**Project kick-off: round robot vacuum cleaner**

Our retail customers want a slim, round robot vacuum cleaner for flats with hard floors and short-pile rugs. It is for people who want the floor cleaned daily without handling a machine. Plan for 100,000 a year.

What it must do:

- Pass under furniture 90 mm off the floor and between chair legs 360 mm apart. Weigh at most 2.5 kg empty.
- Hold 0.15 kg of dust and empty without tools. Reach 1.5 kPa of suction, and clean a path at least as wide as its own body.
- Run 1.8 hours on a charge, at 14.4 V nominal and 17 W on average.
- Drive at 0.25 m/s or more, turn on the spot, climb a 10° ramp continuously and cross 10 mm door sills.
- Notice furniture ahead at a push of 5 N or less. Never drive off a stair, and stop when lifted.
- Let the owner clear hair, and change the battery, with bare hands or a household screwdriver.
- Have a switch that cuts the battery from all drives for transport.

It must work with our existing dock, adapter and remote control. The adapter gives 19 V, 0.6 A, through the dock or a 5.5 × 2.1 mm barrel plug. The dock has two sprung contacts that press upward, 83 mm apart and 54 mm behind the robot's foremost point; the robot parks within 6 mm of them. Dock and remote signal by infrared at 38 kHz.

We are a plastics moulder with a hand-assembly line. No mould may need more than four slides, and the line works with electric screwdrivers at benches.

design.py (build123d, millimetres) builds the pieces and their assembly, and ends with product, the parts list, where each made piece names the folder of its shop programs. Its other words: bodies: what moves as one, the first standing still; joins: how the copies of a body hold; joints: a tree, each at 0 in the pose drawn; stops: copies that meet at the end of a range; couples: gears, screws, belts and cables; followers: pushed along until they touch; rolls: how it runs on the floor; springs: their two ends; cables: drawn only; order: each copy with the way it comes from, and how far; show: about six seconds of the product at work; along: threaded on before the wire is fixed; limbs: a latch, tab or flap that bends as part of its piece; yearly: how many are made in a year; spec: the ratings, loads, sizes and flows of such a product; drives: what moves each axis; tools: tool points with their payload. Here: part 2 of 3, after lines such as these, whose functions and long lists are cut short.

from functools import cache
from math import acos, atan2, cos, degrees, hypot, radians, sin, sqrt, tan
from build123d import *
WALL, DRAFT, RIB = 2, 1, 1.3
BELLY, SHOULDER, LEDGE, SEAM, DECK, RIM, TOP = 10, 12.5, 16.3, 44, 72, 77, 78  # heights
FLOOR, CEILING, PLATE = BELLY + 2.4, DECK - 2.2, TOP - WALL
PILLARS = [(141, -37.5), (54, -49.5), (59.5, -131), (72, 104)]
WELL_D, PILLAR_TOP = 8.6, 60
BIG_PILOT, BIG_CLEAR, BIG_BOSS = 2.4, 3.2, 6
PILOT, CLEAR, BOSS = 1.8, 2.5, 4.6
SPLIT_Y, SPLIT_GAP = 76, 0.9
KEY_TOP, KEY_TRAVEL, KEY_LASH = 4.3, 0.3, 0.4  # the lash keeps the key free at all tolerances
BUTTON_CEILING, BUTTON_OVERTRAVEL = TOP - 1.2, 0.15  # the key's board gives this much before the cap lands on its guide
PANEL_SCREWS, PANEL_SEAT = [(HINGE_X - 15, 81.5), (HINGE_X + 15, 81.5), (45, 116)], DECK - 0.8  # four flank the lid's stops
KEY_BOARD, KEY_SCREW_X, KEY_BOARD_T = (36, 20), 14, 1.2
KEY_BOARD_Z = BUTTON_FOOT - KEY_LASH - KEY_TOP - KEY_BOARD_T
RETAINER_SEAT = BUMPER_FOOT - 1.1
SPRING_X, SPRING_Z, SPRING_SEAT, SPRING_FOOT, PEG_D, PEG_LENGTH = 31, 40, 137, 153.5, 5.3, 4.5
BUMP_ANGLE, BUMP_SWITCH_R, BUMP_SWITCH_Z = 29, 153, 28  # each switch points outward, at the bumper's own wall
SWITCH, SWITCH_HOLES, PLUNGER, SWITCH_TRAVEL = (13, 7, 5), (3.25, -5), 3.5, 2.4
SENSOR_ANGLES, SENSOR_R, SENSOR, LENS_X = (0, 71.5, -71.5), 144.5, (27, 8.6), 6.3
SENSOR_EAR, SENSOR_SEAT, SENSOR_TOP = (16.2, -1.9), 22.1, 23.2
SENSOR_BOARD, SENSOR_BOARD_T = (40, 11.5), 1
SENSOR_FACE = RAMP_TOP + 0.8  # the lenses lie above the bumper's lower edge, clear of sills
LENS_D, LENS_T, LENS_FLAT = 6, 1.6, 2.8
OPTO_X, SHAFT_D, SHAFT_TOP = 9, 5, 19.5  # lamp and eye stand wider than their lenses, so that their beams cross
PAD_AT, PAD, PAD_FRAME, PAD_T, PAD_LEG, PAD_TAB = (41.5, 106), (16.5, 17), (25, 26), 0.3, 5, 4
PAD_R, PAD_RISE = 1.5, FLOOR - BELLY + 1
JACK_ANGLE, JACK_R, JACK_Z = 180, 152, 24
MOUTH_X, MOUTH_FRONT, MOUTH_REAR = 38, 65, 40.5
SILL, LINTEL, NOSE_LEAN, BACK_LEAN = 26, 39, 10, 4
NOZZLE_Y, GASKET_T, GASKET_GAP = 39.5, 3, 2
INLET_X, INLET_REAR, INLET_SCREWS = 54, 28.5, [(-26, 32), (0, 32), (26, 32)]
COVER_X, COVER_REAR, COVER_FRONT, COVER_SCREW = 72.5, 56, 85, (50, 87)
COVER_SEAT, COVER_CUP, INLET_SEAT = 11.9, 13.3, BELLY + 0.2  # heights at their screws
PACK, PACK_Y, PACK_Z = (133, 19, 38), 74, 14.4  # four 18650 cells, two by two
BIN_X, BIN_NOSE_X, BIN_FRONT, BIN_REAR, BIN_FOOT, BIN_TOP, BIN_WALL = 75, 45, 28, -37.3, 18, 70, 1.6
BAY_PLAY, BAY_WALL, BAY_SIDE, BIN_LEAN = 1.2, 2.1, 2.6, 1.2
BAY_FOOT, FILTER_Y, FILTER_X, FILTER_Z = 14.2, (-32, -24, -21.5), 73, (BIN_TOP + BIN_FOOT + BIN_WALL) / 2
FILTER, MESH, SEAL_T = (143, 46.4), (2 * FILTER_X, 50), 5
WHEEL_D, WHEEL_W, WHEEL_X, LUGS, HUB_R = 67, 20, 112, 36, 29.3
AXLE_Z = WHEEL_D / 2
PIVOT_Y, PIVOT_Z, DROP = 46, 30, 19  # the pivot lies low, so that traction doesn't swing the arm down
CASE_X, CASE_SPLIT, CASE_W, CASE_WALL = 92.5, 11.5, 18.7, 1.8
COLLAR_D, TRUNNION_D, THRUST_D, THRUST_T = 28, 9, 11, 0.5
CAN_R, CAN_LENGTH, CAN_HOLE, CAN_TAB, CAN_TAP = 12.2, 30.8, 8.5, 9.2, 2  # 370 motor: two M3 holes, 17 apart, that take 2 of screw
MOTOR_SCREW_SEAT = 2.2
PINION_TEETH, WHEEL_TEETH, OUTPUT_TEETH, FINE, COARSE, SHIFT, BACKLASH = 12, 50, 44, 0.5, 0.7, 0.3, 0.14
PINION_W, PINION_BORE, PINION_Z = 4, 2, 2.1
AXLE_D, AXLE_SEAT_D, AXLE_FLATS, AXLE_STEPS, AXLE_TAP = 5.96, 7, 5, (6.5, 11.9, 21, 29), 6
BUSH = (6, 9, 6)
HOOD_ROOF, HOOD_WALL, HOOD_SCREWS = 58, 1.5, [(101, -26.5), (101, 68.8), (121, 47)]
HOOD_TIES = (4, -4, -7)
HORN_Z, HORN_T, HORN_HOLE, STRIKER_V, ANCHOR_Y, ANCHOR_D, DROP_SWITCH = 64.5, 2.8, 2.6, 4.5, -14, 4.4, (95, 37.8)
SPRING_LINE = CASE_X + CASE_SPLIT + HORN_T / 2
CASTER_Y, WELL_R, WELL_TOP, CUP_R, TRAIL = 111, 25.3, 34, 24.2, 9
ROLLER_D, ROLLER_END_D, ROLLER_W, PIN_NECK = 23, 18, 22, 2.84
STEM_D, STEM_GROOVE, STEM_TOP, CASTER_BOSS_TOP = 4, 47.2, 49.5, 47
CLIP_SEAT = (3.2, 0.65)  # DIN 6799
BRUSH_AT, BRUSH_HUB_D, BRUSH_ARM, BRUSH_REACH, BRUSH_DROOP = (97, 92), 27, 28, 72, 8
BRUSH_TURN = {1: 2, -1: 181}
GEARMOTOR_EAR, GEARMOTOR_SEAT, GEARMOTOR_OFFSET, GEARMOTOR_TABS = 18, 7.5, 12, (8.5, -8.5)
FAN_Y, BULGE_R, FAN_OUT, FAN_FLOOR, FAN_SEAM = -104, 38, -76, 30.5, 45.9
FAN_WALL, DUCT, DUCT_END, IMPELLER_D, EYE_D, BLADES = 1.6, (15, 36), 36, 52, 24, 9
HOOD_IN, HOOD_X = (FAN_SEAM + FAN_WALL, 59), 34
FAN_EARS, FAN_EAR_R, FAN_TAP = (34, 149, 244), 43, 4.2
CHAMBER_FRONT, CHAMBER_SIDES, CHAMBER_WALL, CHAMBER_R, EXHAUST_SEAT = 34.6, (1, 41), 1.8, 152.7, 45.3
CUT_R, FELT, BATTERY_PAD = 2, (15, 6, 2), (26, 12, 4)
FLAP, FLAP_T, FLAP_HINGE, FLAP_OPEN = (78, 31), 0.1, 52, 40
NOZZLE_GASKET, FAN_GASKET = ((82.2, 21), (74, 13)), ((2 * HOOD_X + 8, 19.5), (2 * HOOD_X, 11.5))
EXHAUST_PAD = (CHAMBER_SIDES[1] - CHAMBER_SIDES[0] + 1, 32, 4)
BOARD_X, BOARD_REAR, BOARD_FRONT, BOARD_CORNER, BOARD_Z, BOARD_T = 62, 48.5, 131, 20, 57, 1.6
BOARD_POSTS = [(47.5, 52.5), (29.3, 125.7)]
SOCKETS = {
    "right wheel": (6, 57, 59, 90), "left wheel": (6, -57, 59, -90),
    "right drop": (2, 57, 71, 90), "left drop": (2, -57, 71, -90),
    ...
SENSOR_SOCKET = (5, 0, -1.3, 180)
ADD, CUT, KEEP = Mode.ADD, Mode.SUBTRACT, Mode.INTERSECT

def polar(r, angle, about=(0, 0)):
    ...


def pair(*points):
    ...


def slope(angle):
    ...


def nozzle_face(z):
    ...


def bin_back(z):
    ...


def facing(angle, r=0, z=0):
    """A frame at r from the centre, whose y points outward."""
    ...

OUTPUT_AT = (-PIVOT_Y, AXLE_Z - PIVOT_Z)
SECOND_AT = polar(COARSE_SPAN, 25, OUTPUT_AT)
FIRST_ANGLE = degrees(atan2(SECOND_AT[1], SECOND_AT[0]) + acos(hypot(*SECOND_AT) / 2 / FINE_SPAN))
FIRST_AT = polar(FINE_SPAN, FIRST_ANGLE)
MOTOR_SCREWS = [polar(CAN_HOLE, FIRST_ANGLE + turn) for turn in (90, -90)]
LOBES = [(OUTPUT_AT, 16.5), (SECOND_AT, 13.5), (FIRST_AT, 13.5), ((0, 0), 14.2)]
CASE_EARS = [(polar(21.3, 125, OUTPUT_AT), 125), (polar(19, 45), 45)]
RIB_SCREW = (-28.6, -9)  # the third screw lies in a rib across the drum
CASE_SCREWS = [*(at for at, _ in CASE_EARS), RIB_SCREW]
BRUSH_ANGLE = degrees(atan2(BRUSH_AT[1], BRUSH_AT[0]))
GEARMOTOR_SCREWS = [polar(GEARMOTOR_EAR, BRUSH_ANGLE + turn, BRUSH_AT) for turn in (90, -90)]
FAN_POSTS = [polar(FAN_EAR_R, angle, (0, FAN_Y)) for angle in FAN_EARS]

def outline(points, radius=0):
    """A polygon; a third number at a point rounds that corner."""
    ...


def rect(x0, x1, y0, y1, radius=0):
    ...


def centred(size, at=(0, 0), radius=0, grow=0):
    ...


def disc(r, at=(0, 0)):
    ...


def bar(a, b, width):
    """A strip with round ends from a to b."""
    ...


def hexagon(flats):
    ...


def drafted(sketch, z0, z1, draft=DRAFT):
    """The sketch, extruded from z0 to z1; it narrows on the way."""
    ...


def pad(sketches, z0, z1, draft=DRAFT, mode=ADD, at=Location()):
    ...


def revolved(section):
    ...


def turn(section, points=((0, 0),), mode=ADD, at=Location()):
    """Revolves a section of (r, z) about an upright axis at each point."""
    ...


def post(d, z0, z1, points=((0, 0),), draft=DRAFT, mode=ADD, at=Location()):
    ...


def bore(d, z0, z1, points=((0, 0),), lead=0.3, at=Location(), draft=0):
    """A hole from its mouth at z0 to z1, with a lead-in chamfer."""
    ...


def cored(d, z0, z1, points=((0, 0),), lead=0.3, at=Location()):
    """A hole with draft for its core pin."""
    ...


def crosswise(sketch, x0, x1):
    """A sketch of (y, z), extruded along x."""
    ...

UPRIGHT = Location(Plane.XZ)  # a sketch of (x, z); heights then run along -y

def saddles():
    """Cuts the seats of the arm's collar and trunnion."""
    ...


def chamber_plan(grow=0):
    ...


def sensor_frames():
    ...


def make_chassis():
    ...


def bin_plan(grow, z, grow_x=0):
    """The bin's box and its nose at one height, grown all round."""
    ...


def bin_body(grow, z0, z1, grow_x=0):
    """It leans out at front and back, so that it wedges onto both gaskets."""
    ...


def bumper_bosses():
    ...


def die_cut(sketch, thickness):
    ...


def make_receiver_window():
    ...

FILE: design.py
def pad_section(folded):
    """Side view of a charging pad: its legs rise through the floor, and their tabs are folded over it."""
    r, y, rise = PAD_T, PAD[1] / 2, PAD_RISE
    leg, fold = y + r, 0.05
    if folded:
        outer = [
            (leg + PAD_T, -PAD_T, r + PAD_T), (leg + PAD_T, rise + PAD_T, fold + PAD_T), (leg - PAD_TAB, rise + PAD_T), (leg - PAD_TAB, rise),
            (leg, rise, fold), (leg, 0, r),
        ]
    else:
        outer = [(leg + PAD_T, -PAD_T, r + PAD_T), (leg + PAD_T, rise + PAD_TAB + 0.2), (leg, rise + PAD_TAB + 0.2), (leg, 0, r)]
    return outline(outer + [(-p[0], *p[1:]) for p in outer[::-1]])


def make_charging_pad(folded=True):
    with BuildPart() as part:
        add(crosswise(pad_section(folded), -PAD_LEG / 2, PAD_LEG / 2))
        pad(centred((PAD[0], PAD[1] - 2 * PAD_T), radius=PAD_R), -PAD_T, 0, 0)
    return part.part


@cache
def make_sensor_housing():
    with BuildPart() as part:
        pad(centred(SENSOR, radius=1), SENSOR_SEAT, SENSOR_FACE)
        pad(rect(-SENSOR_BOARD[0] / 2, SENSOR_BOARD[0] / 2, -4.6, 4.6, 2), SENSOR_SEAT, SENSOR_TOP, 0)
        pad(rect(-2, 2, -5, 5), SENSOR_FACE, SENSOR_FACE + 0.4, 30, CUT)  # groove between the lenses
        # Lamp and eye each have a black chamber, which the board shuts, and a shaft down to a lens of their own
        for side in (1, -1):
            pad(centred((6, 5.8), (side * (OPTO_X + 0.15), 0), 0.7), SENSOR_TOP, SHAFT_TOP, mode=CUT)
            pad(centred((1.8, 5.4), (side * 11.15, 0), 0.6), SHAFT_TOP, SENSOR_FACE + 1.4, mode=CUT)
        cored(SHAFT_D, SENSOR_FACE, SHAFT_TOP, pair((LENS_X, 0)), 0)
        bore(LENS_D, SENSOR_FACE, SENSOR_FACE + LENS_T, pair((LENS_X, 0)), 0.15)
        # Between them, a core and room for the socket's pins
        pad(centred((4.4, 5.8), radius=0.5), SENSOR_TOP, SENSOR_FACE + 1.7, mode=CUT)
        pad(centred((10, 2.2), SENSOR_SOCKET[1:3]), SENSOR_TOP, SENSOR_TOP - 2.5, mode=CUT)
        bore(CLEAR, SENSOR_TOP, SENSOR_SEAT, pair(SENSOR_EAR), 0)
    return part.part


def make_sensor_lens():
    r, dome = LENS_D / 2 - 0.04, 1.1
    with BuildPart() as part:
        # A dome of even wall; its rim is glued into the housing
        turn([(0, -dome), (1.6, -dome, 3), (r, 0), (r, LENS_T), (r - 0.6, LENS_T), (1.2, LENS_T - dome, 2.2), (0, LENS_T - dome)])
        pad(rect(LENS_FLAT, r + 1, -r, r), -dome, LENS_T, 0, CUT)  # flat for the gate
    return part.part


# Boards


def main_board_outline():
    half = [(BOARD_X, BOARD_REAR), (BOARD_X, BOARD_FRONT - BOARD_CORNER + 2), (BOARD_X - BOARD_CORNER + 2, BOARD_FRONT)]
    return half + [(-x, y) for x, y in half[::-1]]


def sensor_board_outline():
    x, y = SENSOR_BOARD[0] / 2, -4.6
    return [(x, y), (x, y + 7), (x - 4.5, y + SENSOR_BOARD[1]), (4.5 - x, y + SENSOR_BOARD[1]), (-x, y + 7), (-x, y)]


def button_board_outline():
    x, y = KEY_BOARD[0] / 2, KEY_BOARD[1] / 2
    return [(x, -y + 2), (x, y + 2), (-x, y + 2), (-x, -y + 2)]


def bare_board(points, thickness, holes):
    with BuildPart() as part:
        pad(outline(points), 0, thickness, 0)
        bore(2.4, 0, thickness, holes, 0)
    return part.part


def make_main_board():
    return bare_board(main_board_outline(), BOARD_T, pair(*BOARD_POSTS))


def make_sensor_board():
    return bare_board(sensor_board_outline(), SENSOR_BOARD_T, pair(SENSOR_EAR))


def make_button_board():
    return bare_board(button_board_outline(), KEY_BOARD_T, pair((KEY_SCREW_X, 0)))


# Wheel arms, drawn about the pivot: x forward, y up, z outward from the case's inner face. Inside


def teeth(count, module, shift):
    """An involute spur gear of 20 degrees, with a tooth on +x."""
    pitch = module * count / 2
    base, tip, root = pitch * cos(radians(20)), pitch + module * (1 + shift), pitch - module * (1.25 - shift)
    involute = lambda r: degrees(sqrt(r * r / base / base - 1) - acos(base / r))
    half = lambda r: 90 / count + degrees((shift * module * slope(20) - BACKLASH / 4) / pitch) + involute(pitch) - involute(r)
    start = max(base, root)
    radii, edges = (start, (start + tip) / 2, tip), []
    for k in range(count):
        a, b = 360 * k / count, 360 * (k + 1) / count
        up, down = [polar(r, a - half(r)) for r in radii], [polar(r, a + half(r)) for r in radii[::-1]]
        gap = [down[-1], polar(root, a + half(start)), polar(root, b - half(start)), polar(start, b - half(start))]
        edges += [Edge.make_three_point_arc(*up), Edge.make_line(up[-1], down[0]), Edge.make_three_point_arc(*down)]
        edges += [Edge.make_line(p, q) for p, q in zip(gap, gap[1:]) if hypot(p[0] - q[0], p[1] - q[1]) > 1e-6]
    return Face(Wire(edges))


FIRST_SEAT = 3.8  # top of the post that holds the first gear's pin; it reaches into the gear's hub


def cluster_gear(wheel, pinion_module, pinion_top, thrust_face=None):
    with BuildPart() as part:
        pad(teeth(WHEEL_TEETH, FINE, -SHIFT), *wheel, 0)
        pad(teeth(PINION_TEETH, pinion_module, SHIFT), wheel[1], pinion_top, 0)
        for face, depth in ((wheel[0], 0.8), (wheel[1], -0.8)):
            turn([(5.4, face), (10.2, face), (10, face + depth), (5.6, face + depth)], mode=CUT)
        if thrust_face:
            cored(5, wheel[0], thrust_face, lead=0)
        bore(2.1, thrust_face or wheel[0], pinion_top, lead=0.2)
    return part.part


@cache
def make_first_gear():
    return cluster_gear((2.6, 5.6), FINE, 10.4, FIRST_SEAT + 0.2)


@cache
def make_second_gear():
    return cluster_gear((6.4, 9.9), COARSE, 16.6)


OUTPUT_FACES = (11.2, 16.2)


@cache
def make_output_gear():
    low, high = OUTPUT_FACES
    with BuildPart() as part:
        pad(teeth(OUTPUT_TEETH, COARSE, -SHIFT), low, high, 0)
        for face, depth in ((low, 1.5), (high, -1.5)):
            turn([(6, face), (12.2, face), (12, face + depth), (6.2, face + depth)], mode=CUT)
        bore(AXLE_SEAT_D - 0.08, low, high)
    return part.part


def make_pinion():
    with BuildPart() as part:
        pad(teeth(PINION_TEETH, FINE, SHIFT), 0, PINION_W, 0)
        bore(PINION_BORE, PINION_W, 0, lead=0.15)
    return part.part


AXLE_FOOT = 4.5


def make_axle():
    seat, journal, flats, end = AXLE_STEPS
    r, big = AXLE_D / 2, AXLE_SEAT_D / 2
    with BuildPart() as part:
        # Two journals, the knurled seat of the gear between them, flats and an M3 hole for the wheel
        turn([
            (0, 0), (r - 0.4, 0), (r, 0.4), (r, seat), (big - 0.2, seat), (big, seat + 0.2), (big, journal - 0.2), (big - 0.2, journal), (r, journal),
            (r, end - 0.3), (r - 0.3, end), (0, end),
        ])
        pad([rect(-5, 5, AXLE_FLATS / 2, 5), rect(-5, 5, -5, -AXLE_FLATS / 2)], flats, end, 0, CUT)
        turn([
            (0, end), (1.7, end), (1.5, end - 0.2), (1.5, end - AXLE_TAP), (1.25, end - AXLE_TAP), (1.25, end - AXLE_TAP - 1.5),
            (0, end - AXLE_TAP - 2.25),
        ], mode=CUT)
    return part.part


def make_bush():
    inner, outer, length = BUSH[0] / 2, BUSH[1] / 2, BUSH[2]
    with BuildPart() as part:
        # Each chamfer ends in a flat, so that the punches have no feather edge
        end = [(inner, 0.2), (inner + 0.15, 0.2), (inner + 0.35, 0), (outer - 0.45, 0), (outer - 0.15, 0.3), (outer, 0.3)]
        turn(end + [(r, length - z) for r, z in end[::-1]])
    return part.part


def lobes(grow, z0, z1, mode=ADD):
    """One drum round each gear, widest at z0."""
    add([Pos(*at) * revolved([(0, z0), (r + grow, z0), (r + grow - abs(z1 - z0) * slope(DRAFT), z1), (0, z1)]) for at, r in LOBES], mode=mode)


def case_ears():
    return [bar(at, polar(-3.4, angle, at), 5.2) for at, angle in CASE_EARS]


def drum_rib():
    return bar(RIB_SCREW, polar(3.4, 90, RIB_SCREW), 6.8)


def bush_seat(mouth, floor):
    """Behind its lead-in it grips the bush all along: the draft is less than the interference."""
    r, throat = BUSH[1] / 2, floor + 0.9 * (mouth - floor)
    turn([(0, mouth), (r + 0.3, mouth), (r - 0.01, throat), (r - 0.06, floor), (0, floor)], [OUTPUT_AT], CUT)


HORN = HORN_Z - PIVOT_Z
BUSH_Z = (4.8, 16.6)  # each bush lies captive between its seat's floor and the axle's shoulder
PIN_FOOT, PIN_LENGTHS, PIN_ROOM = (0.9, 1.2), (16, 20), 0.6  # the blind holes in case and cover take the longest ISO 2338 pins


@cache
def make_right_gear_case():
    with BuildPart() as part:
        lobes(CASE_WALL + 0.2, CASE_SPLIT, 0)
        pad(case_ears(), CASE_SPLIT, CASE_SPLIT - 3)
        pad(drum_rib(), CASE_SPLIT, 0, 0.7)
        # Striker: it presses the drop switch and ends the arm's fall
        pad(rect(STRIKER_V, STRIKER_V + 2.8, 13.5, HORN + 1.5), CASE_SPLIT, 0.5, 0.6)
        lobes(0.2, CASE_SPLIT, 1.6, CUT)
        # Collar round the motor, on which the arm swings
        turn([(12.4, 0), (12.5, -4.6), (COLLAR_D / 2 - 0.35, -4.6), (COLLAR_D / 2 - 0.05, -4.3), (COLLAR_D / 2, 0)])
        bore(6.6, 0, 1.6)
        post(6.4, 1.6, MOTOR_SCREW_SEAT, MOTOR_SCREWS)
        bore(3.2, 0, MOTOR_SCREW_SEAT, MOTOR_SCREWS, 0)
        post(4.4, 1.6, FIRST_SEAT, [FIRST_AT])
        post(4.4, 1.6, 6.2, [SECOND_AT])
        bore(1.97, FIRST_SEAT, PIN_FOOT[0], [FIRST_AT], 0.2)
        bore(1.97, 6.2, PIN_FOOT[1], [SECOND_AT], 0.2)
        post(12.6, 1.6, BUSH_Z[0] + BUSH[2], [OUTPUT_AT])
        bush_seat(BUSH_Z[0] + BUSH[2], BUSH_Z[0])
        cored(7.4, BUSH_Z[0], 1.6, [OUTPUT_AT], 0)
        cored(4.6, 0, CASE_SPLIT - 3, [RIB_SCREW], 0)
        cored(CLEAR, CASE_SPLIT - 3, CASE_SPLIT, CASE_SCREWS, 0)
    return part.part


@cache
def make_right_gear_cover():
    roof = CASE_W - 1.6
    with BuildPart() as part:
        lobes(CASE_WALL + 0.2, CASE_SPLIT, CASE_W)
        pad([*case_ears(), drum_rib()], CASE_SPLIT, CASE_W)
        pad(bar((0, 14), (0, HORN), 6.4), CASE_SPLIT, CASE_SPLIT + HORN_T)  # horn for the spring's hook
        lobes(0.2, CASE_SPLIT, roof, CUT)
        bore(HORN_HOLE, CASE_SPLIT, CASE_SPLIT + HORN_T, [(0, HORN)], 0)
        turn([(0, CASE_W), (TRUNNION_D / 2, CASE_W), (TRUNNION_D / 2 - 0.05, CASE_W + 4.3), (TRUNNION_D / 2 - 0.4, CASE_W + 4.7), (0, CASE_W + 4.7)])
        post(THRUST_D, CASE_W, CASE_W + THRUST_T)  # this shoulder bears on the saddle, and keeps the tyre off the outer wall
        post(5.4, roof, CASE_W + 3, mode=CUT)
        post(4.6, roof, 10.6, [FIRST_AT])
        post(4.6, roof, 16.8, [SECOND_AT])
        ends = [foot + length + PIN_ROOM for foot, length in zip(PIN_FOOT, PIN_LENGTHS)]
        post(5, CASE_W, ends[1] + 1.2, [SECOND_AT])
        for at, mouth, end in zip((FIRST_AT, SECOND_AT), (10.6, 16.8), ends):
            bore(2.05, mouth, end, [at], 0.2)
        post(12.8, BUSH_Z[1], BUSH_Z[1] + BUSH[2] + 1.2, [OUTPUT_AT])
        bush_seat(BUSH_Z[1], BUSH_Z[1] + BUSH[2])
        bore(6.8, BUSH_Z[1] + BUSH[2] + 1.2, BUSH_Z[1], [OUTPUT_AT], 0)
        cored(PILOT, CASE_SPLIT, CASE_W, CASE_SCREWS)
    return part.part


def other_hand(right):
    with BuildPart() as part:
        add(right)
        mirror(about=Plane.YZ, mode=Mode.REPLACE)
    return part.part


def make_left_gear_case():
    return other_hand(make_right_gear_case())


def make_left_gear_cover():
    return other_hand(make_right_gear_cover())


def drop_switch_holes():
    return [(DROP_SWITCH[0] + side * SWITCH_HOLES[0], DROP_SWITCH[1] + SWITCH_HOLES[1]) for side in (1, -1)]


@cache
def make_right_wheel_hood():
    # Covers wheel and arm
    top = HOOD_ROOF + HOOD_WALL

    def body(grow, foot):
        x0, x1, x2, x3 = CASE_X - 0.75 - grow, WHEEL_X - 1.75 - grow, WHEEL_X - 0.15 + grow, WHEEL_X + WHEEL_W + 1.55 + grow
        box = drafted(rect(x0, x2, -21.25 - grow, 63.55 + grow, 1.75 + grow), foot, HOOD_ROOF + grow, 0.5)[0]
        r, y = WHEEL_D / 2 + 1.2 + grow, 38.75 + grow
        with BuildSketch() as side:
            with BuildLine():
                touch = degrees(atan2(PIVOT_Z + 1 - AXLE_Z, y) + acos(r / hypot(PIVOT_Z + 1 - AXLE_Z, y)))
                p = polar(r, touch, (0, AXLE_Z))
                Polyline(p, (y, PIVOT_Z + 1), (y + 0.1, foot), (-y - 0.1, foot), (-y, PIVOT_Z + 1), (-p[0], p[1]))
                ThreePointArc((-p[0], p[1]), (0, AXLE_Z + r), p)
            make_face()
        return box.fuse(crosswise(side.sketch, x1 - 1, x3 + 1) & drafted(rect(x1, x3, -50, 50), foot, TOP, 0.5)[0])

    with BuildPart() as part:
        add(body(HOOD_WALL, PIVOT_Z))
        pad([rect(CASE_X - 3.8, CASE_X, PIVOT_Y - 16.3, PIVOT_Y + 16.3, 1)], PIVOT_Z, PIVOT_Z + 16, 0.5)
        pad([rect(WHEEL_X, WHEEL_X + 3, PIVOT_Y - 6.6, PIVOT_Y + 7, 1)], PIVOT_Z, PIVOT_Z + 7, 0.5)
        pad([bar((x, y), (x, y + reach), 7) for (x, y), reach in zip(HOOD_SCREWS, HOOD_TIES)], PIVOT_Z, PIVOT_Z + WALL)
        add(body(0, PIVOT_Z - 0.5), mode=CUT)
        saddles()
        bore(BIG_CLEAR, PIVOT_Z + WALL, PIVOT_Z, HOOD_SCREWS, 0)
        post(WELL_D + 4.4, HOOD_ROOF, PIVOT_Z, PILLARS[:1], 0.5, CUT)  # relief for the chassis's pillar
        # Upper stop of the arm, anchor of its spring, seat of the drop switch
        pad(rect(CASE_X + 7, CASE_X + 15, -0.9, 0.9), HOOD_ROOF, AXLE_Z + LOBES[0][1] + CASE_WALL + 0.22)
        post(ANCHOR_D, top, HORN_Z + 1.5, [(SPRING_LINE, ANCHOR_Y)])
        cored(PILOT, HORN_Z + 1.5, HOOD_ROOF, [(SPRING_LINE, ANCHOR_Y)], 0.2)
        screw, peg = drop_switch_holes()
        post(BOSS, HOOD_ROOF, top - 5, [screw])
        cored(PILOT, top, top - 5, [screw])
        post(2.1, top, top + 3, [peg])
        # Slot for horn and striker; its rear edge is the lower stop
        stop = PIVOT_Y + STRIKER_V / cos(radians(DROP)) - (top - PIVOT_Z) * slope(DROP)
        slot = outline([
            (CASE_X, stop), (SPRING_LINE - 2, stop), (SPRING_LINE - 2, 31), (SPRING_LINE + 2, 31), (SPRING_LINE + 2, 54.2), (CASE_X, 54.2),
        ])
        pad(slot, top, HOOD_ROOF, 0, CUT)
    return part.part


def make_left_wheel_hood():
    return other_hand(make_right_wheel_hood())


# Wheel, drawn from its inner face outward
HUB_KEYS = 12


def hub_keys(grow=0):
    return [Rot(0, 0, 360 * k / HUB_KEYS) * rect(HUB_R - 1, HUB_R + 0.6 + grow, -1 - grow, 1 + grow) for k in range(HUB_KEYS)]


@cache
def make_wheel_hub():
    mid, seat = WHEEL_W / 2, CASE_X + AXLE_FOOT + AXLE_STEPS[3] - WHEEL_X
    with BuildPart() as part:
        # Rim with a ridge and keys for the tyre, dished web, boss with the axle's flats
        rim = [
            (HUB_R - 0.1, 0.3), (HUB_R, mid - 1.2), (HUB_R + 0.7, mid - 0.6), (HUB_R + 0.7, mid + 0.6), (HUB_R, mid + 1.2),
            (HUB_R - 0.1, WHEEL_W - 0.3),
        ]
        web = [
            (HUB_R - 1.7, WHEEL_W - 0.3), (HUB_R - 1.9, seat + WALL), (0, seat + WALL), (0, 5), (4.9, 5), (5, seat), (HUB_R - 1.9, seat),
            (HUB_R - 1.7, 0.3),
        ]
        turn(rim + web)
        for start, end in ((mid - 0.3, 2), (mid + 0.3, WHEEL_W - 2)):
            pad(hub_keys(), start, end, 0.6)
        pad([bar(polar(4, a), polar(HUB_R - 1.6, a), RIB) for a in range(15, 360, 60)], seat, 8.5)
        flats = CASE_X + AXLE_FOOT + AXLE_STEPS[2] - WHEEL_X
        pad(disc(AXLE_D / 2 + 0.1) & rect(-5, 5, -AXLE_FLATS / 2 - 0.09, AXLE_FLATS / 2 + 0.09), 5, seat, 0.5, CUT)
        bore(AXLE_D + 0.4, 5, flats + 0.3, lead=0.5)
        bore(3.3, seat + WALL, seat, lead=0)
    return part.part


@cache
def make_tyre():
    mid, r, root = WHEEL_W / 2, WHEEL_D / 2, WHEEL_D / 2 - 1.7
    seat = HUB_R - 0.15  # stretched over the hub
    with BuildPart() as part:
        inside = [(seat, WHEEL_W), (seat, mid + 1.3), (seat + 0.8, mid + 0.7), (seat + 0.8, mid - 0.7), (seat, mid - 1.3), (seat, 0)]
        turn([(root - 0.1, 0), (root, mid - 0.6), (r - 0.5, mid - 0.6), (r - 0.5, mid + 0.6), (root, mid + 0.6), (root - 0.1, WHEEL_W), *inside])
        # Two rows of lugs, half a pitch apart
        lug = outline([(root - 0.6, -2), (r, -1.45), (r, 1.45), (root - 0.6, 2)])
        for row, end in enumerate((0, WHEEL_W)):
            pad([Rot(0, 0, 360 * (k + row / 2) / LUGS) * lug for k in range(LUGS)], mid - 0.3 + 0.6 * row, end, 0.5)
        pad(hub_keys(0.05), 0, WHEEL_W, 0, CUT)
    return part.part


def spring(outer, wire, length):
    with BuildPart() as part:
        Cylinder(outer / 2, length, align=(Align.CENTER, Align.CENTER, Align.MIN))
        Hole(outer / 2 - wire)
    return part.part


# Outside diameter, wire, fitted length
HOOK_Y = ANCHOR_Y - ANCHOR_D / 2  # the wheel spring is measured inside its hooks, from behind its post to the horn's hole
WHEEL_SPRING = (6, 0.6, PIVOT_Y - HORN_HOLE / 2 - HOOK_Y)
BUMPER_SPRING = (6, 0.45, SPRING_FOOT - SPRING_SEAT)
BUTTON_SPRING = (8, 0.55, BUTTON_CEILING - DECK)


def make_wheel_spring():
    return spring(*WHEEL_SPRING)


def make_bumper_spring():
    return spring(*BUMPER_SPRING)


def make_button_spring():
    return spring(*BUTTON_SPRING)


# Caster, drawn about its swivel
ROLLER_Z, CUP_TOP = ROLLER_D / 2, WELL_TOP - 1.1
CUP_RIM = CUP_TOP - 2  # the rim ends below the rounded corner of the well


def barrel(grow, half):
    """Plan of the roller, with room round it."""
    big, small = ROLLER_D / 2 + grow, ROLLER_END_D / 2 + grow
    with BuildSketch() as sketch:
        with BuildLine():
            ThreePointArc((-half, -small), (0, -big), (half, -small))
            Line((half, -small), (half, small))
            ThreePointArc((half, small), (0, big), (-half, small))
            Line((-half, small), (-half, -small))
        make_face()
    return sketch.sketch


@cache
def make_caster_cup():
    behind, roof = Pos(0, -TRAIL), ROLLER_D + 1
    with BuildPart() as part:
        # Hollow dome with a swelling round the roller
        turn([(0, 8.5), (13, 8.5, 16), (CUP_R - 0.3, 13.6, 2), (CUP_R, CUP_RIM), (0, CUP_RIM)])
        turn([(0, 7), (14, 7, 4), (16.6, 12), (16.8, 16), (0, 16)], [(0, -6.8)])
        turn([(0, 10.3), (12.6, 10.3, 14), (CUP_R - 2.1, 14.7, 1), (CUP_R - 1.7, CUP_TOP), (0, CUP_TOP)], mode=CUT)
        house = drafted(behind * barrel(2.6, ROLLER_W / 2 + 2.2), 9.6, roof + 1.7) + drafted(
            behind * rect(-17.2, 17.2, -3.3, 3.3, 1), 9.6, ROLLER_Z + 3.3,
        )
        add([solid & revolved([(0, 9), (12.8, 9, 15), (CUP_R - 1, 14, 1.5), (CUP_R - 0.8, CUP_TOP), (0, CUP_TOP)]) for solid in house])
        post(8.2, roof - 3, CUP_TOP)
        pad(behind * barrel(1, ROLLER_W / 2 + 0.55), 6, roof - 3.4, 0.7, CUT)
        add(Pos(0, -TRAIL, ROLLER_Z) * Rot(0, 90, 0) * roller_body(0.8), mode=CUT)
        # Seats of the roller's pin: it snaps in past the necks, and a hand pulls it out to clear hair
        half = [(1.9, 6), (PIN_NECK / 2, ROLLER_Z - 1.6), (PIN_NECK / 2, ROLLER_Z)]
        seat = disc(1.52, (-TRAIL, ROLLER_Z)) + outline([(-TRAIL + y, z) for y, z in half + [(-y, z) for y, z in half[::-1]]])
        add(crosswise(seat, -15.2, 15.2), mode=CUT)
        bore(STEM_D - 0.08, CUP_TOP, roof + 0.6)
    return part.part


def roller_body(grow=0):
    half = barrel(grow, ROLLER_W / 2 + grow / 2) & rect(-20, 20, 0, 20)
    return Solid.revolve(Plane.XZ * (Rot(0, 0, -90) * half).face(), 360, Axis.Z)


@cache
def make_caster_roller():
    with BuildPart() as part:
        add(roller_body())
        for side in (1, -1):
            turn([(3.2, side * ROLLER_W / 2), (7.7, side * ROLLER_W / 2), (7.5, side), (3.4, side)], mode=CUT)
            turn([(0, 0), (1.58, 0), (1.68, side * (ROLLER_W / 2 - 0.3)), (1.95, side * ROLLER_W / 2), (0, side * ROLLER_W / 2)], mode=CUT)
    return part.part


STEM_START = ROLLER_D + 1.6


def make_caster_stem():
    # Knurled at the foot, with a groove for a DIN 6799 clip
    r, neck, groove, top = STEM_D / 2, CLIP_SEAT[0] / 2, STEM_GROOVE - STEM_START, STEM_TOP - STEM_START
    with BuildPart() as part:
        turn([
            (0, 0), (r - 0.3, 0), (r, 0.3), (r, groove), (neck, groove), (neck, groove + CLIP_SEAT[1]), (r, groove + CLIP_SEAT[1]), (r, top - 0.3),
            (r - 0.3, top), (0, top),
        ])
    return part.part


# Side brush, drawn about its shaft
TUFT_ROOT, TUFT_W, TUFT_T, BRUSH_TOP, BRUSH_SEAT = 19, 3.6, 2, LEDGE - 0.85 * FELT[2], 10
ARM_FRAMES = [Rot(0, 0, 120 * k) * Pos(BRUSH_REACH, 0, TUFT_T / 2 + 0.05) * Rot(0, BRUSH_DROOP, 0) * Pos(-BRUSH_REACH, 0, 0) for k in range(3)]


@cache
def make_bristle_tuft():
    tips = []
    for k in range(-2, 3):
        tips += [
            (BRUSH_REACH - abs(k) * 0.3, 1.45 * k - 0.5), (BRUSH_REACH - abs(k) * 0.3, 1.45 * k + 0.5),
            (BRUSH_REACH - 22 - 4 * (k % 2), 0.95 * k + 0.48),
        ]
    with BuildPart() as part:
        pad(outline([
            (TUFT_ROOT, -TUFT_W / 2), (BRUSH_ARM + 3, -TUFT_W / 2), *tips[:-1], (BRUSH_ARM + 3, TUFT_W / 2), (TUFT_ROOT, TUFT_W / 2),
        ]), -TUFT_T / 2, TUFT_T / 2, 0)
    return part.part


@cache
def make_brush_hub():
    r = BRUSH_HUB_D / 2
    with BuildPart() as part:
        turn([(0, 6), (6, 6, 8), (r, 8, 2), (r, 10.4), (r - 0.2, BRUSH_TOP - 1.2, 0.8), (7, BRUSH_TOP - 1.2), (6.8, BRUSH_TOP), (0, BRUSH_TOP)])
        turn([(7.2, BRUSH_TOP), (r - 1.7, BRUSH_TOP), (r - 1.9, 9.2), (7.4, 9.2)], mode=CUT)
        for frame in ARM_FRAMES:
            for side in (1, -1):
                pad(rect(5.5, BRUSH_ARM + 0.5, -3.3, 3.3), 0, 2.2 * side, 6, at=frame)
            pad(rect(TUFT_ROOT, BRUSH_ARM + 2, -TUFT_W / 2, TUFT_W / 2), -TUFT_T / 2, TUFT_T / 2, 0, CUT, frame)
        pad(hexagon(5.1), BRUSH_TOP, BRUSH_SEAT, 0, CUT)
        bore(6.2, BRUSH_TOP, BRUSH_TOP - 0.6, lead=0.3)
        bore(6.4, 6, BRUSH_SEAT - 1.5, lead=0.2)
        bore(3.3, 6, BRUSH_SEAT, lead=0)
    return part.part


def make_felt_washer():
    return die_cut(disc(FELT[0] / 2) - disc(FELT[1] / 2), FELT[2])


# Bin


def bin_side(z):
    return BIN_X + (z - BIN_FOOT) * slope(BIN_LEAN)

CATCH_Z, CATCH_Y, HOOK_X, BARB, THUMB_TAB = BIN_TOP - 12, -2, bin_side(BIN_TOP) + 1, 0.95, 4.7


def inlet_window():
    return centred((2 * MOUTH_X - 4, LINTEL - SILL - 1), (0, (SILL + LINTEL) / 2), 2)


@cache
def make_bin():
    with BuildPart() as part:
        add(bin_body(0, BIN_FOOT, BIN_TOP))
        # Ledges under which the cover's hooks catch
        pad([rect(side * (BIN_X + 0.4), side * (HOOK_X - 0.1), CATCH_Y - 6, CATCH_Y + 6) for side in (1, -1)], BIN_TOP, CATCH_Z, 0.5)
        add(bin_body(-BIN_WALL, BIN_FOOT + BIN_WALL, BIN_TOP + 1), mode=CUT)
        # Channels for filter and mesh
        spans = [(FILTER_Y[0] - 1.95, FILTER_Y[0] - 0.1), (FILTER_Y[2] + 0.1, FILTER_Y[2] + 1.95)]
        ribs = [
            solid
            for side in (1, -1) for span in spans for solid in drafted(rect(side * (FILTER_X - 5), side * (BIN_X + 2), *span), BIN_FOOT + 1, BIN_TOP - 3.5, 0.5)
        ]
        add([rib & bin_body(-0.5, BIN_FOOT + 0.5, BIN_TOP) for rib in ribs])
        pad(inlet_window(), -nozzle_face(LINTEL) - 1, -30, mode=CUT, at=UPRIGHT)
        grille = [centred((6.4, HOOD_IN[1] - HOOD_IN[0]), (8.4 * (k - 3.5), sum(HOOD_IN) / 2), 1.2) for k in range(8)]
        pad(grille, -bin_back(HOOD_IN[1]) + 0.5, -bin_back(HOOD_IN[0]) - BIN_WALL - 0.5, mode=CUT, at=UPRIGHT)
    return part.part


def hook_width(grow=0):
    return drafted(rect(BIN_X - 5, BIN_X + 15, CATCH_Y - 5 - grow, CATCH_Y + 5 + grow), BIN_TOP + 1, CATCH_Z - 7, 0.6)[0]


@cache
def make_bin_cover():
    top, side_x = BIN_TOP + BIN_WALL, bin_side(BIN_TOP)
    with BuildPart() as part:
        # Lip that plugs into the bin, and the plate
        add(bin_body(-BIN_WALL - 0.1, BIN_TOP - 3, BIN_TOP + 0.5))
        pad(bin_plan(-BIN_WALL - 1.2, BIN_TOP - 3), BIN_TOP - 3, BIN_TOP, 0.5, CUT)
        pad(bin_plan(0, BIN_TOP), BIN_TOP, top, 0)
        # Two finger grooves with a grip between them
        for y in (-6, 18):
            pad(centred((54, 19), (0, y), 7), BIN_TOP, BIN_TOP - 13, 5)
            pad(centred((51.1, 16.1), (0, y), 5.55), top, BIN_TOP - 13 + BIN_WALL, 5, CUT)
        # Hooks, each under its window; the tail flares into a tab, which leads it on and which a fingertip lifts
        hook = outline([
            (HOOK_X + x, z)
            for x, z in (
                (0.12, BIN_TOP + 0.5), (0, CATCH_Z - 0.05), (-BARB, CATCH_Z - 0.05), (-BARB, CATCH_Z - 0.5), (0.5, CATCH_Z - 3), (THUMB_TAB, CATCH_Z - 6),
                (THUMB_TAB + 0.8, CATCH_Z - 4.8), (1.7, CATCH_Z - 1.8), (1.55, BIN_TOP + 0.5),
            )
        ])
        for turned in (Location(), Pos(0, 2 * CATCH_Y) * Rot(0, 0, 180)):
            pad(rect(side_x - 1, HOOK_X + 1.5, CATCH_Y - 9, CATCH_Y + 9, 1), BIN_TOP, top, at=turned)
            add(turned * (UPRIGHT * drafted(hook, -20, 20, 0)[0] & hook_width()))
            pad(rect(HOOK_X - BARB - 0.6, HOOK_X + 0.13, CATCH_Y - 5.1, CATCH_Y + 5.1), top, BIN_TOP, 0, CUT, turned)
    return part.part


def filter_frame(size, thickness):
    pad(centred(size, radius=1), 0, thickness, 0)
    return centred(size, grow=-4)


def make_filter():
    depth, pleats = FILTER_Y[1] - FILTER_Y[0], 26
    with BuildPart() as part:
        window = filter_frame(FILTER, depth)
        pad(window, 0, depth, 0, CUT)
        folds = [((FILTER[0] - 6) * (k / 2 / pleats - 0.5), 0.4 + (depth - 2.2) * (k % 2)) for k in range(2 * pleats + 1)]
        pad(outline(folds + [(x, z + 1.4) for x, z in folds[::-1]]), -22, 22, 0, at=UPRIGHT)
    return part.part


def make_mesh_screen():
    depth = FILTER_Y[2] - FILTER_Y[1]
    with BuildPart() as part:
        window = filter_frame(MESH, depth) - [rect(x - 1.5, x + 1.5, -30, 30) for x in (-22, 22)]
        pad(window, 0.4, depth, 0, CUT)
    return part.part


def seal_outline():
    """About half as wide again as the gap round the filter, with notches for the cover's lip; y points down."""
    low, lip, high = BIN_FOOT + BIN_WALL - 1, BIN_TOP - 3.4, BIN_TOP + 1
    wall = lambda z: bin_side(z) - BIN_WALL
    half = [(wall(low) + 1, low), (wall(lip) + 1.2, lip), (wall(lip) - 0.3, lip + 0.3), (wall(lip) - 0.3, high)]
    return [(x, FILTER_Z - z) for x, z in half] + [(-x, FILTER_Z - z) for x, z in half[::-1]]


def make_filter_seal():
    return die_cut(outline(seal_outline(), 0.5) - centred(FILTER, radius=1), SEAL_T)


def make_inlet_flap():
    return die_cut(centred(FLAP, radius=CUT_R), FLAP_T)


def gasket(outer, inner):
    return die_cut(centred(outer, radius=CUT_R) - centred(inner, radius=CUT_R), GASKET_T)


def make_nozzle_gasket():
    return gasket(*NOZZLE_GASKET)


def make_fan_gasket():
    return gasket(*FAN_GASKET)


def make_battery_pad():
    return die_cut(centred(BATTERY_PAD, radius=CUT_R), BATTERY_PAD[2])


def make_exhaust_pad():
    return die_cut(centred(EXHAUST_PAD, radius=CUT_R), EXHAUST_PAD[2])


# Fan, drawn about its axis
OUTLET = Rot(0, 0, FAN_OUT)
SCROLL_SCREWS = [polar(r, FAN_OUT + angle) for r, angle in ((48.6, 58), (39.8, 96), (35.1, 241), (33.4, 346))]
FAN_MOTOR_SCREWS = [(8, 0), (-8, 0)]
IMPELLER_Z, BLADE_TOP = FAN_FLOOR + 4.6, FAN_SEAM - 2.6
WELD_TONGUE, WELD_MELT = (0.65, 0.5), 0.2
IMPELLER_FOOT, IMPELLER_BOSS_R, SHROUD_TOP, SHROUD_LIP = IMPELLER_Z - 0.8, 4.7, FAN_SEAM - 0.6, (EYE_D / 2 - 0.9, EYE_D / 2 + 1.8)


def volute(grow, end):
    """Two half circles that widen clockwise, and the outlet duct."""
    inner, outer = DUCT
    big, small = (outer + 31) / 2, (31 + 27.5) / 2
    with BuildSketch() as sketch:
        add(disc(big + grow, (0, outer - big)) & rect(-60, 0, -60, 60))
        add(disc(small + grow, (0, small - 31)) & rect(0, 60, -60, 60))
        add(rect(0, end, inner - grow, outer + grow))
        fillet(sketch.vertices().sort_by_distance((25, inner - grow, 0))[0], 2.6 - grow)
    return OUTLET * sketch.sketch


def scroll_ears(width):
    return [bar(p, (p[0] * 0.9, p[1] * 0.9), width) for p in SCROLL_SCREWS]


@cache
def make_scroll():
    floor = FAN_FLOOR + FAN_WALL
    ears = [polar(FAN_EAR_R, angle) for angle in FAN_EARS]
    with BuildPart() as part:
        pad([volute(FAN_WALL + 0.15, DUCT_END), *scroll_ears(5.2)], FAN_FLOOR, FAN_SEAM, 0.7)
        pad([bar(p, polar(28, angle), 11.4) for p, angle in zip(ears, FAN_EARS)], FAN_FLOOR, floor)
        pad(volute(0.1, DUCT_END + 2), FAN_SEAM, floor, 0.7, CUT)
        bore(6.4, FAN_FLOOR, floor, ears, 0)
        bore(8.2, FAN_FLOOR, floor)
        bore(2.7, FAN_FLOOR, floor, FAN_MOTOR_SCREWS, 0)
        cored(PILOT, FAN_SEAM, FAN_SEAM - 8, SCROLL_SCREWS)
    return part.part


def fan_mouth(z):
    """How far the face that carries the gasket lies ahead of the fan's axis."""
    return bin_back(z) - GASKET_GAP - FAN_Y


def inlet_duct(grow, end):
    with BuildSketch() as sketch:
        r = EYE_D / 2 + 2 + grow
        with BuildLine():
            p = polar(r, -18)
            Polyline(p, (HOOD_X + grow, end), (-HOOD_X - grow, end), (-p[0], p[1]))
            ThreePointArc((-p[0], p[1]), (0, -r), p)
        make_face()
    return sketch.sketch


def duct_room(grow=0):
    """Between the duct's floor and its roof, which close in toward the eye."""
    low, high, mouth, taper = HOOD_IN[0] - grow, HOOD_IN[1] + grow, fan_mouth(HOOD_IN[0]) + 1, 0.8
    return crosswise(outline([(-20, low + taper), (mouth, low), (mouth, high), (-20, high - taper)]), -50, 50)


@cache
def make_scroll_cover():
    low, high = HOOD_IN
    mouth = fan_mouth(low)
    with BuildPart() as part:
        roof = OUTLET * chamber_plan(CHAMBER_WALL) & disc(CHAMBER_R, (0, -FAN_Y))  # of the exhaust chamber
        roof &= rect(0, 53.2, -60, 0)  # a flat at its corner takes the gate
        pad([volute(FAN_WALL + 0.1, DUCT_END), roof, *scroll_ears(5.2)], FAN_SEAM, low, 0)
        pad(inlet_duct(FAN_WALL + 0.3, mouth), FAN_SEAM, high + FAN_WALL)
        # Flange for the gasket, leaning as the bin's back does
        z0, z1 = low - 4.2, high + 4.2
        flange = outline([
            (fan_mouth(z0), z0), (mouth + 1, low), (fan_mouth(z1), z1), (fan_mouth(z1) - 1.4, z1), (fan_mouth(z1) - 1.75, FAN_SEAM + 0.8),
            (fan_mouth(z1) - 1.2, z0),
        ])
        add(crosswise(flange, -50, 50) & Part([*drafted(rect(-HOOD_X - 4.4, HOOD_X + 4.4, 40, 80), FAN_SEAM + 0.8, z1 + 1)]).fuse(*drafted(rect(-HOOD_X - 4.4, HOOD_X + 4.4, 40, 80), FAN_SEAM + 0.8, z0 - 1)))
        add(crosswise(outline([(fan_mouth(z0 - 1), z0 - 1), (80, z0 - 1), (80, z1 + 1), (fan_mouth(z1 + 1), z1 + 1)]), -50, 50), mode=CUT)
        add(duct_room() & drafted(inlet_duct(0, mouth + 0.6), low - 1, high + 1, 0)[0], mode=CUT)
        cored(EYE_D - 1, FAN_SEAM, low + 2, lead=0)
        bore(CLEAR, low, FAN_SEAM, SCROLL_SCREWS, 0)
    return part.part


def blades(width, start=0):
    path = Edge.make_three_point_arc(polar(EYE_D / 2 + 0.9, 0), polar(19, 33), polar(IMPELLER_D / 2 - 0.9, 58))
    with BuildSketch() as blade:
        SlotArc(path.trim(start, 1 - start), width)
    return [Rot(0, 0, 360 * k / BLADES) * blade.sketch for k in range(BLADES)]


@cache
def make_impeller(melt=0):
    r = IMPELLER_D / 2
    with BuildPart() as part:
        # On its back, a boss for the gates, and a rim that is notched to balance the welded rotor to G6.3; the notches are left off
        back = [
            (0, IMPELLER_FOOT), (IMPELLER_BOSS_R, IMPELLER_FOOT), (IMPELLER_BOSS_R + 0.3, IMPELLER_Z), (r - 2.1, IMPELLER_Z), (r - 2, IMPELLER_FOOT),
            (r - 0.7, IMPELLER_FOOT), (r - 0.6, IMPELLER_Z), (r, IMPELLER_Z),
        ]
        turn([*back, (r, IMPELLER_Z + 1.4), (5.5, IMPELLER_Z + 1.4), (3.1, IMPELLER_Z + 2.4), (2.9, BLADE_TOP - 1.5), (0, BLADE_TOP - 1.5)])
        # Blades curve backward: seen from above it turns clockwise
        pad(blades(1.2), IMPELLER_Z + 1.4, BLADE_TOP, 0.7)
        # The tongues on the crests are moulded wider than the shroud's grooves: a shear joint, which the weld melts home
        pad(blades(WELD_TONGUE[0] + melt, 0.04), BLADE_TOP, BLADE_TOP + WELD_TONGUE[1], 10)
        bore(2.97, IMPELLER_FOOT, BLADE_TOP)
    return part.part


@cache
def make_shroud():
    r, eye = IMPELLER_D / 2, EYE_D / 2
    with BuildPart() as part:
        # The cone of the inner lip finds the blades' noses, and grooves centre it on their tongues without play
        turn([
            (eye - 0.83, BLADE_TOP - 0.8), (eye + 0.15, BLADE_TOP - 0.8), (eye + 0.39, BLADE_TOP), (r, BLADE_TOP), (r, BLADE_TOP + 1.4),
            (SHROUD_LIP[1] + 0.5, BLADE_TOP + 1.4), (SHROUD_LIP[1], SHROUD_TOP), (SHROUD_LIP[0], SHROUD_TOP),
        ])
        pad(blades(WELD_TONGUE[0], 0.04), BLADE_TOP, BLADE_TOP + WELD_TONGUE[1], 10, CUT)
    return part.part


# Bought parts


def screw(d, length, head, height, point):
    with BuildPart() as part:
        tip = (0.1 * d, 0.8 * d) if point else (0.38 * d, 0.12 * d)
        turn([
            (0, -length), (tip[0], -length), (d / 2, tip[1] - length), (d / 2, 0), (head / 2, 0), (head / 2, 0.55 * height), (0.32 * head, height),
            (0, height),
        ])
        pad(centred((0.55 * head, 0.14 * head)) + centred((0.14 * head, 0.55 * head)), height, 0.4 * height, 0, CUT)
    return part.part


def make_housing_screw():
    return screw(2.9, 9.5, 5.5, 2.41, True)


def make_short_screw():
    return screw(2.2, 6.5, 4.2, 1.83, True)


def make_long_screw():
    return screw(2.2, 9.5, 4.2, 1.83, True)


def make_motor_screw():
    return screw(3, 4, 5.6, 2.4, False)


def make_hub_screw():
    return screw(3, 6, 5.6, 2.4, False)


def make_fan_screw():
    return screw(2.5, 5, 5, 2.1, False)


def round_part(section):
    with BuildPart() as part:
        turn(section)
    return part.part


def pin(d, z0, z1):
    c = 0.1 * d
    return round_part([(0, z0), (d / 2 - c, z0), (d / 2, z0 + c), (d / 2, z1 - c), (d / 2 - c, z1), (0, z1)])


def make_gear_pin():
    return pin(2, 0, PIN_LENGTHS[0])


def make_long_gear_pin():
    return pin(2, 0, PIN_LENGTHS[1])


def make_roller_pin():
    return pin(3, 0, 30)


def make_magnet():
    return round_part([(0, 0), (2.85, 0), (3, 0.2), (3, 2.8), (2.85, 3), (0, 3)])


def make_washer():
    return round_part([(1.35, 0), (3, 0), (3, 0.5), (1.35, 0.5)])


def make_clip():
    return die_cut(disc(3.5) - disc(1.6) - outline([(0, -1.3), (1, -1.3), (4, -2.2), (4, 2.2), (1, 1.3), (0, 1.3)]), 0.6)


def make_grommet():
    return round_part([(2.3, -2.2), (4, -2.2), (4.5, -1.5), (4.5, 0), (3.2, 0), (3.2, FAN_WALL), (4.5, FAN_WALL), (4.5, 3.1), (4, 3.8), (2.3, 3.8)])


def make_wheel_motor():
    with BuildPart() as part:
        turn([(1.03, 1.6), (3.22, 1.6), (3.22, 0), (CAN_R, 0, 0.8), (CAN_R, -CAN_LENGTH, 0.5), (3.2, -CAN_LENGTH), (3.2, -32.2), (1.03, -32.2)])
        pad([centred((2, 0.5), p) for p in ((0, CAN_TAB), (0, -CAN_TAB))], -CAN_LENGTH, -34.4, 0)  # terminals
        bore(3, 0, -CAN_TAP - 0.4, pair((CAN_HOLE, 0)), 0)
    return part.part


def make_wheel_motor_shaft():
    r, knurl = PINION_BORE / 2, PINION_BORE / 2 + 0.008
    return round_part([(0, -37.6), (r - 0.2, -37.6), (r, -37.4), (r, PINION_Z - 0.2), (knurl, PINION_Z), (knurl, 7.3), (r - 0.2, 7.5), (0, 7.5)])


def make_encoder_board():
    with BuildPart() as part:
        pad(disc(11.8) - disc(3.5), -32.2, -33.4, 0)
        pad([centred((2.1, 0.6), p) for p in ((0, CAN_TAB), (0, -CAN_TAB))], -32.2, -33.4, 0, CUT)
        pad([Rot(0, 0, a) * centred((1.5, 4), (7, 0)) for a in (45, -45)], -33.4, -37, 0)  # Hall sensors
        pad(centred((3.6, 10), (-8.2, 0)), -33.4, -37.6, 0)  # socket
    return part.part


def make_encoder_magnet():
    return round_part([(0.99, -34.2), (5, -34.2), (5, -37.2), (0.99, -37.2)])


def make_fan_motor():
    with BuildPart() as part:
        turn([(1.53, 1.4), (4, 1.4), (4, 0), (14, 0, 0.8), (14, -16, 0.8), (0, -16), (0, -14), (1.53, -14)])
        bore(2.5, 0, -FAN_TAP, FAN_MOTOR_SCREWS, 0)
    return part.part


def make_fan_motor_shaft():
    return pin(3, -13.9, BLADE_TOP - 1.5 - FAN_FLOOR)


def make_brush_gearmotor():
    """Gear case with two ears and an upright can; it stands on z = 0, and -x points to the robot's centre."""
    can = (-GEARMOTOR_OFFSET, 0)
    with BuildPart() as part:
        pad(bar((0, 0), can, 24), 0, 14, 0)
        pad(bar((0, GEARMOTOR_EAR), (0, -GEARMOTOR_EAR), 7), GEARMOTOR_SEAT, GEARMOTOR_SEAT + 2, 0)
        turn([(0, 14), (12.2, 14), (12.2, 31, 0.8), (3.2, 31), (3.2, 32.5), (0, 32.5)], [can])
        pad([centred((0.5, 2), (x - GEARMOTOR_OFFSET, 0)) for x in GEARMOTOR_TABS], 31, 34, 0)  # terminals
        post(10, 0, -WALL + 0.1, draft=0)
        bore(6.1, -WALL, 8, lead=0)
        bore(3.2, GEARMOTOR_SEAT, GEARMOTOR_SEAT + 2, [(0, GEARMOTOR_EAR), (0, -GEARMOTOR_EAR)], 0)
    return part.part


def make_brush_shaft():
    with BuildPart() as part:
        post(6, BRUSH_TOP - 0.3, LEDGE + WALL + 7.9, draft=0)
        pad(hexagon(5), BRUSH_SEAT, BRUSH_TOP - 0.3, 0)
        bore(3, BRUSH_SEAT, BRUSH_SEAT + 6.5, lead=0)
    return part.part


def make_battery():
    length, d, height = PACK
    with BuildPart() as part:
        section = disc(d / 2, (0, d / 2)) + disc(d / 2, (0, height - d / 2)) + rect(-d / 2 + 1.5, d / 2 - 1.5, d / 2, height - d / 2)
        add(crosswise(section, -length / 2, length / 2))
    return part.part


def make_switch():
    """Its face lies at y = 0, and the plunger points to +y."""
    with BuildPart() as part:
        pad(rect(-SWITCH[0] / 2, SWITCH[0] / 2, -SWITCH[1], 0, 0.5), 0, SWITCH[2], 0)
        pad([rect(x - 0.4, x + 0.4, -SWITCH[1] - 2.5, -SWITCH[1]) for x in (5, -5)], 3, 3.4, 0)  # terminals
        bore(2.3, 0, SWITCH[2], pair(SWITCH_HOLES), 0)
        bore(2.5, 0, 4.6, [(0, 3)], 0, UPRIGHT)
    return part.part


def make_switch_plunger():
    with BuildPart() as part:
        turn([(0, -PLUNGER), (1.2, -PLUNGER, 1), (1.2, 2.2), (0, 2.2)], [(0, 3)], at=UPRIGHT)
    return part.part


def make_key_switch():
    with BuildPart() as part:
        pad(centred((6, 6), radius=0.4), 0, 3.5, 0)
        bore(3.6, 3.5, 1.2 - KEY_TRAVEL, lead=0)
    return part.part


def make_key_actuator():
    return round_part([(0, 1.2), (1.75, 1.2), (1.75, KEY_TOP), (0, KEY_TOP)])


def make_main_switch():
    with BuildPart() as part:
        pad(centred((21, 15)), 0, 2, 0)
        pad(centred((19, 12.7)), 0, -11, 0)
        pad([centred((0.8, 4.8), p) for p in pair((3.5, 0))], -11, -17.1, 0)
        pad(outline([(-8.3, 2), (8.3, 2), (8.3, 5.09), (-8.3, 3.08)]), -5, 5, 0, at=UPRIGHT)
    return part.part


def make_jack():
    return round_part([(0, -13), (3.25, -13), (3.25, -8), (4, -8), (4, 0), (5, 0), (5, 2), (2.85, 2), (2.85, -7), (1, -7), (1, 1), (0, 1)])


def make_jack_nut():
    with BuildPart() as part:
        pad(hexagon(13), 0, 4, 0)
        bore(8, 0, 4, lead=0)
    return part.part


def socket(poles):
    """JST PH, upright; the origin lies in the middle of the row of pins."""
    x = poles + 0.95
    with BuildPart() as part:
        pad(rect(-x, x, -2.8, 1.7), 0, 6, 0)
        pad([rect(-x + 0.5, x - 0.5, -2.3, 1.2), rect(-x + 2.2, x - 2.2, 1, 2)], 6, 1.6, 0, CUT)
    return part.part


def plug(poles):
    x = poles + 0.45
    with BuildPart() as part:
        pad([rect(-x, x, -2.3, 1.2), rect(-x + 1.8, x - 1.8, 1, 1.7)], 1.6, 6, 0)
        pad(rect(-x - 0.45, x + 0.45, -2.8, 1.7), 6, 7.2, 0)
        pad([centred((1.3, 1.8), (2 * k + 1 - poles, -0.4)) for k in range(poles)], 7.2, 6.6, 0, CUT)
    return part.part


# Places

SIDES = {1: "right", -1: "left"}
FAN = Pos(0, FAN_Y)
POLES = (2, 3, 4, 5, 6)


def down(points, z):
    return [Pos(x, y, z) for x, y in points]


def up(points, z):
    return [Pos(x, y, z) * Rot(180, 0, 0) for x, y in points]


def on_arm(side, at=(0, 0), z=0, spin=0):
    frame = Plane((side * CASE_X, PIVOT_Y, PIVOT_Z), x_dir=(0, side, 0), z_dir=(side, 0, 0))
    return Location(frame) * Pos(side * at[0], at[1], z) * Rot(0, 0, spin if side > 0 else 180 - spin)


def meshing(at, count, angle, other_at):
    """The angle of the pinion at other_at that meshes with the wheel at that angle."""
    way = degrees(atan2(other_at[1] - at[1], other_at[0] - at[0]))
    return way + 180 + 180 / PINION_TEETH - (angle - way) * count / PINION_TEETH


SECOND_SPIN = meshing(OUTPUT_AT, OUTPUT_TEETH, 0, SECOND_AT)
FIRST_SPIN = meshing(SECOND_AT, WHEEL_TEETH, SECOND_SPIN, FIRST_AT)
PINION_SPIN = meshing(FIRST_AT, WHEEL_TEETH, FIRST_SPIN, (0, 0))
MOTOR_SPIN = FIRST_ANGLE + 90


def brush_place(side):
    return Pos(side * BRUSH_AT[0], BRUSH_AT[1]) * Rot(0, 0, BRUSH_TURN[side])


def gearmotor_place(side):
    return Pos(side * BRUSH_AT[0], BRUSH_AT[1], LEDGE + WALL) * Rot(0, 0, BRUSH_ANGLE if side > 0 else 180 - BRUSH_ANGLE)


def leaning(y, z, lean, way):
    """A place on a face that leans by so many degrees; z points along way times y."""
    return Pos(0, y, z) * Rot(-lean, 0, 0) * Rot(-90 * way, 0, 0)


def socket_place(use):
    _, x, y, angle = SOCKETS[use]
    return Pos(x, y, BOARD_Z) * Rot(180, 0, angle) if use == "battery" else Pos(x, y, BOARD_Z + BOARD_T) * Rot(0, 0, angle)


def socket_places(poles):
    places = [socket_place(use) for use, row in SOCKETS.items() if row[0] == poles]
    n, x, y, angle = SENSOR_SOCKET
    return places + [frame * Pos(x, y, SENSOR_TOP + SENSOR_BOARD_T) * Rot(0, 0, angle) for frame in sensor_frames() if n == poles]


SWITCH_PLACES = [facing(side * BUMP_ANGLE, BUMP_SWITCH_R, BUMP_SWITCH_Z) for side in SIDES] + down(pair(DROP_SWITCH), HOOD_ROOF + HOOD_WALL)
ANCHORS = pair((SPRING_LINE, ANCHOR_Y))
JACK_PLACE = facing(JACK_ANGLE, JACK_R, JACK_Z) * Rot(-90, 0, 0)
KEY_PLACE = Pos(0, SPLIT_Y, KEY_BOARD_Z + KEY_BOARD_T)
FLAP_Z = FLAP_HINGE + 4 - FLAP[1] / 2
FLAP_PLACE = leaning(nozzle_face(FLAP_Z) - GASKET_GAP - BIN_WALL, FLAP_Z, NOSE_LEAN, -1)

# Screws, by what they fasten
HOUSING_SCREWS = {
    "shell": up(pair(*PILLARS), PILLAR_TOP - WALL),
    "hoods": down(pair(*HOOD_SCREWS), PIVOT_Z + WALL),
    "gearmotors": down(pair(*GEARMOTOR_SCREWS), LEDGE + WALL + GEARMOTOR_SEAT + 2),
}
SHORT_SCREWS = {
    "retainer": up(bumper_bosses(), RETAINER_SEAT),
    "battery cover": up(pair(COVER_SCREW), COVER_SEAT),
    "inlet": up(INLET_SCREWS, INLET_SEAT),
    "panel": up(pair(*PANEL_SCREWS), CEILING),
    "button board": up(pair((KEY_SCREW_X, SPLIT_Y)), KEY_BOARD_Z),
    "main board": down(pair(*BOARD_POSTS), BOARD_Z + BOARD_T),
    "scroll": [FAN * place for place in down(SCROLL_SCREWS, HOOD_IN[0])],
    "anchors": down(ANCHORS, HORN_Z + 2),
    "sensors": [frame * place for frame in sensor_frames() for place in down(pair(SENSOR_EAR), SENSOR_TOP + SENSOR_BOARD_T)],
}
LONG_SCREWS = {
    **{name: [on_arm(side, at, CASE_SPLIT - 3) * Rot(180, 0, 0) for at in CASE_SCREWS] for side, name in SIDES.items()},
    "switches": [place * Pos(x * SWITCH_HOLES[0], SWITCH_HOLES[1], SWITCH[2]) for place, x in zip(SWITCH_PLACES, (-1, 1, 1, -1))],
    "fan": down(FAN_POSTS, FAN_FLOOR + 4.3),
}


def everywhere(screws):
    return [place for places in screws.values() for place in places]


if __name__ == "__main__":
    hub, tyre, axle, bush, pinion = make_wheel_hub(), make_tyre(), make_axle(), make_bush(), make_pinion()
    wheel_motor, motor_shaft, encoder, encoder_magnet = make_wheel_motor(), make_wheel_motor_shaft(), make_encoder_board(), make_encoder_magnet()
    gearmotor, brush_shaft, felt, charging_pad = make_brush_gearmotor(), make_brush_shaft(), make_felt_washer(), make_charging_pad()
    switch, plunger, sensor_board, window = make_switch(), make_switch_plunger(), make_sensor_board(), make_receiver_window()
    housing_screw, short_screw, long_screw, motor_screw = make_housing_screw(), make_short_screw(), make_long_screw(), make_motor_screw()
    hub_screw, fan_screw, washer, grommet, gear_pin, magnet = make_hub_screw(), make_fan_screw(), make_washer(), make_grommet(), make_gear_pin(), make_magnet()
    wheel_spring, bumper_spring, long_gear_pin, lens = make_wheel_spring(), make_bumper_spring(), make_long_gear_pin(), make_sensor_lens()
    sockets, plugs = {n: socket(n) for n in POLES}, {n: plug(n) for n in POLES}
    wheel_z, gasket_z, fan_gasket_z = WHEEL_X - CASE_X, (SILL + LINTEL) / 2, sum(HOOD_IN) / 2
    assembly = Compound(children=[
        Location() * make_chassis(),  # Chassis-1
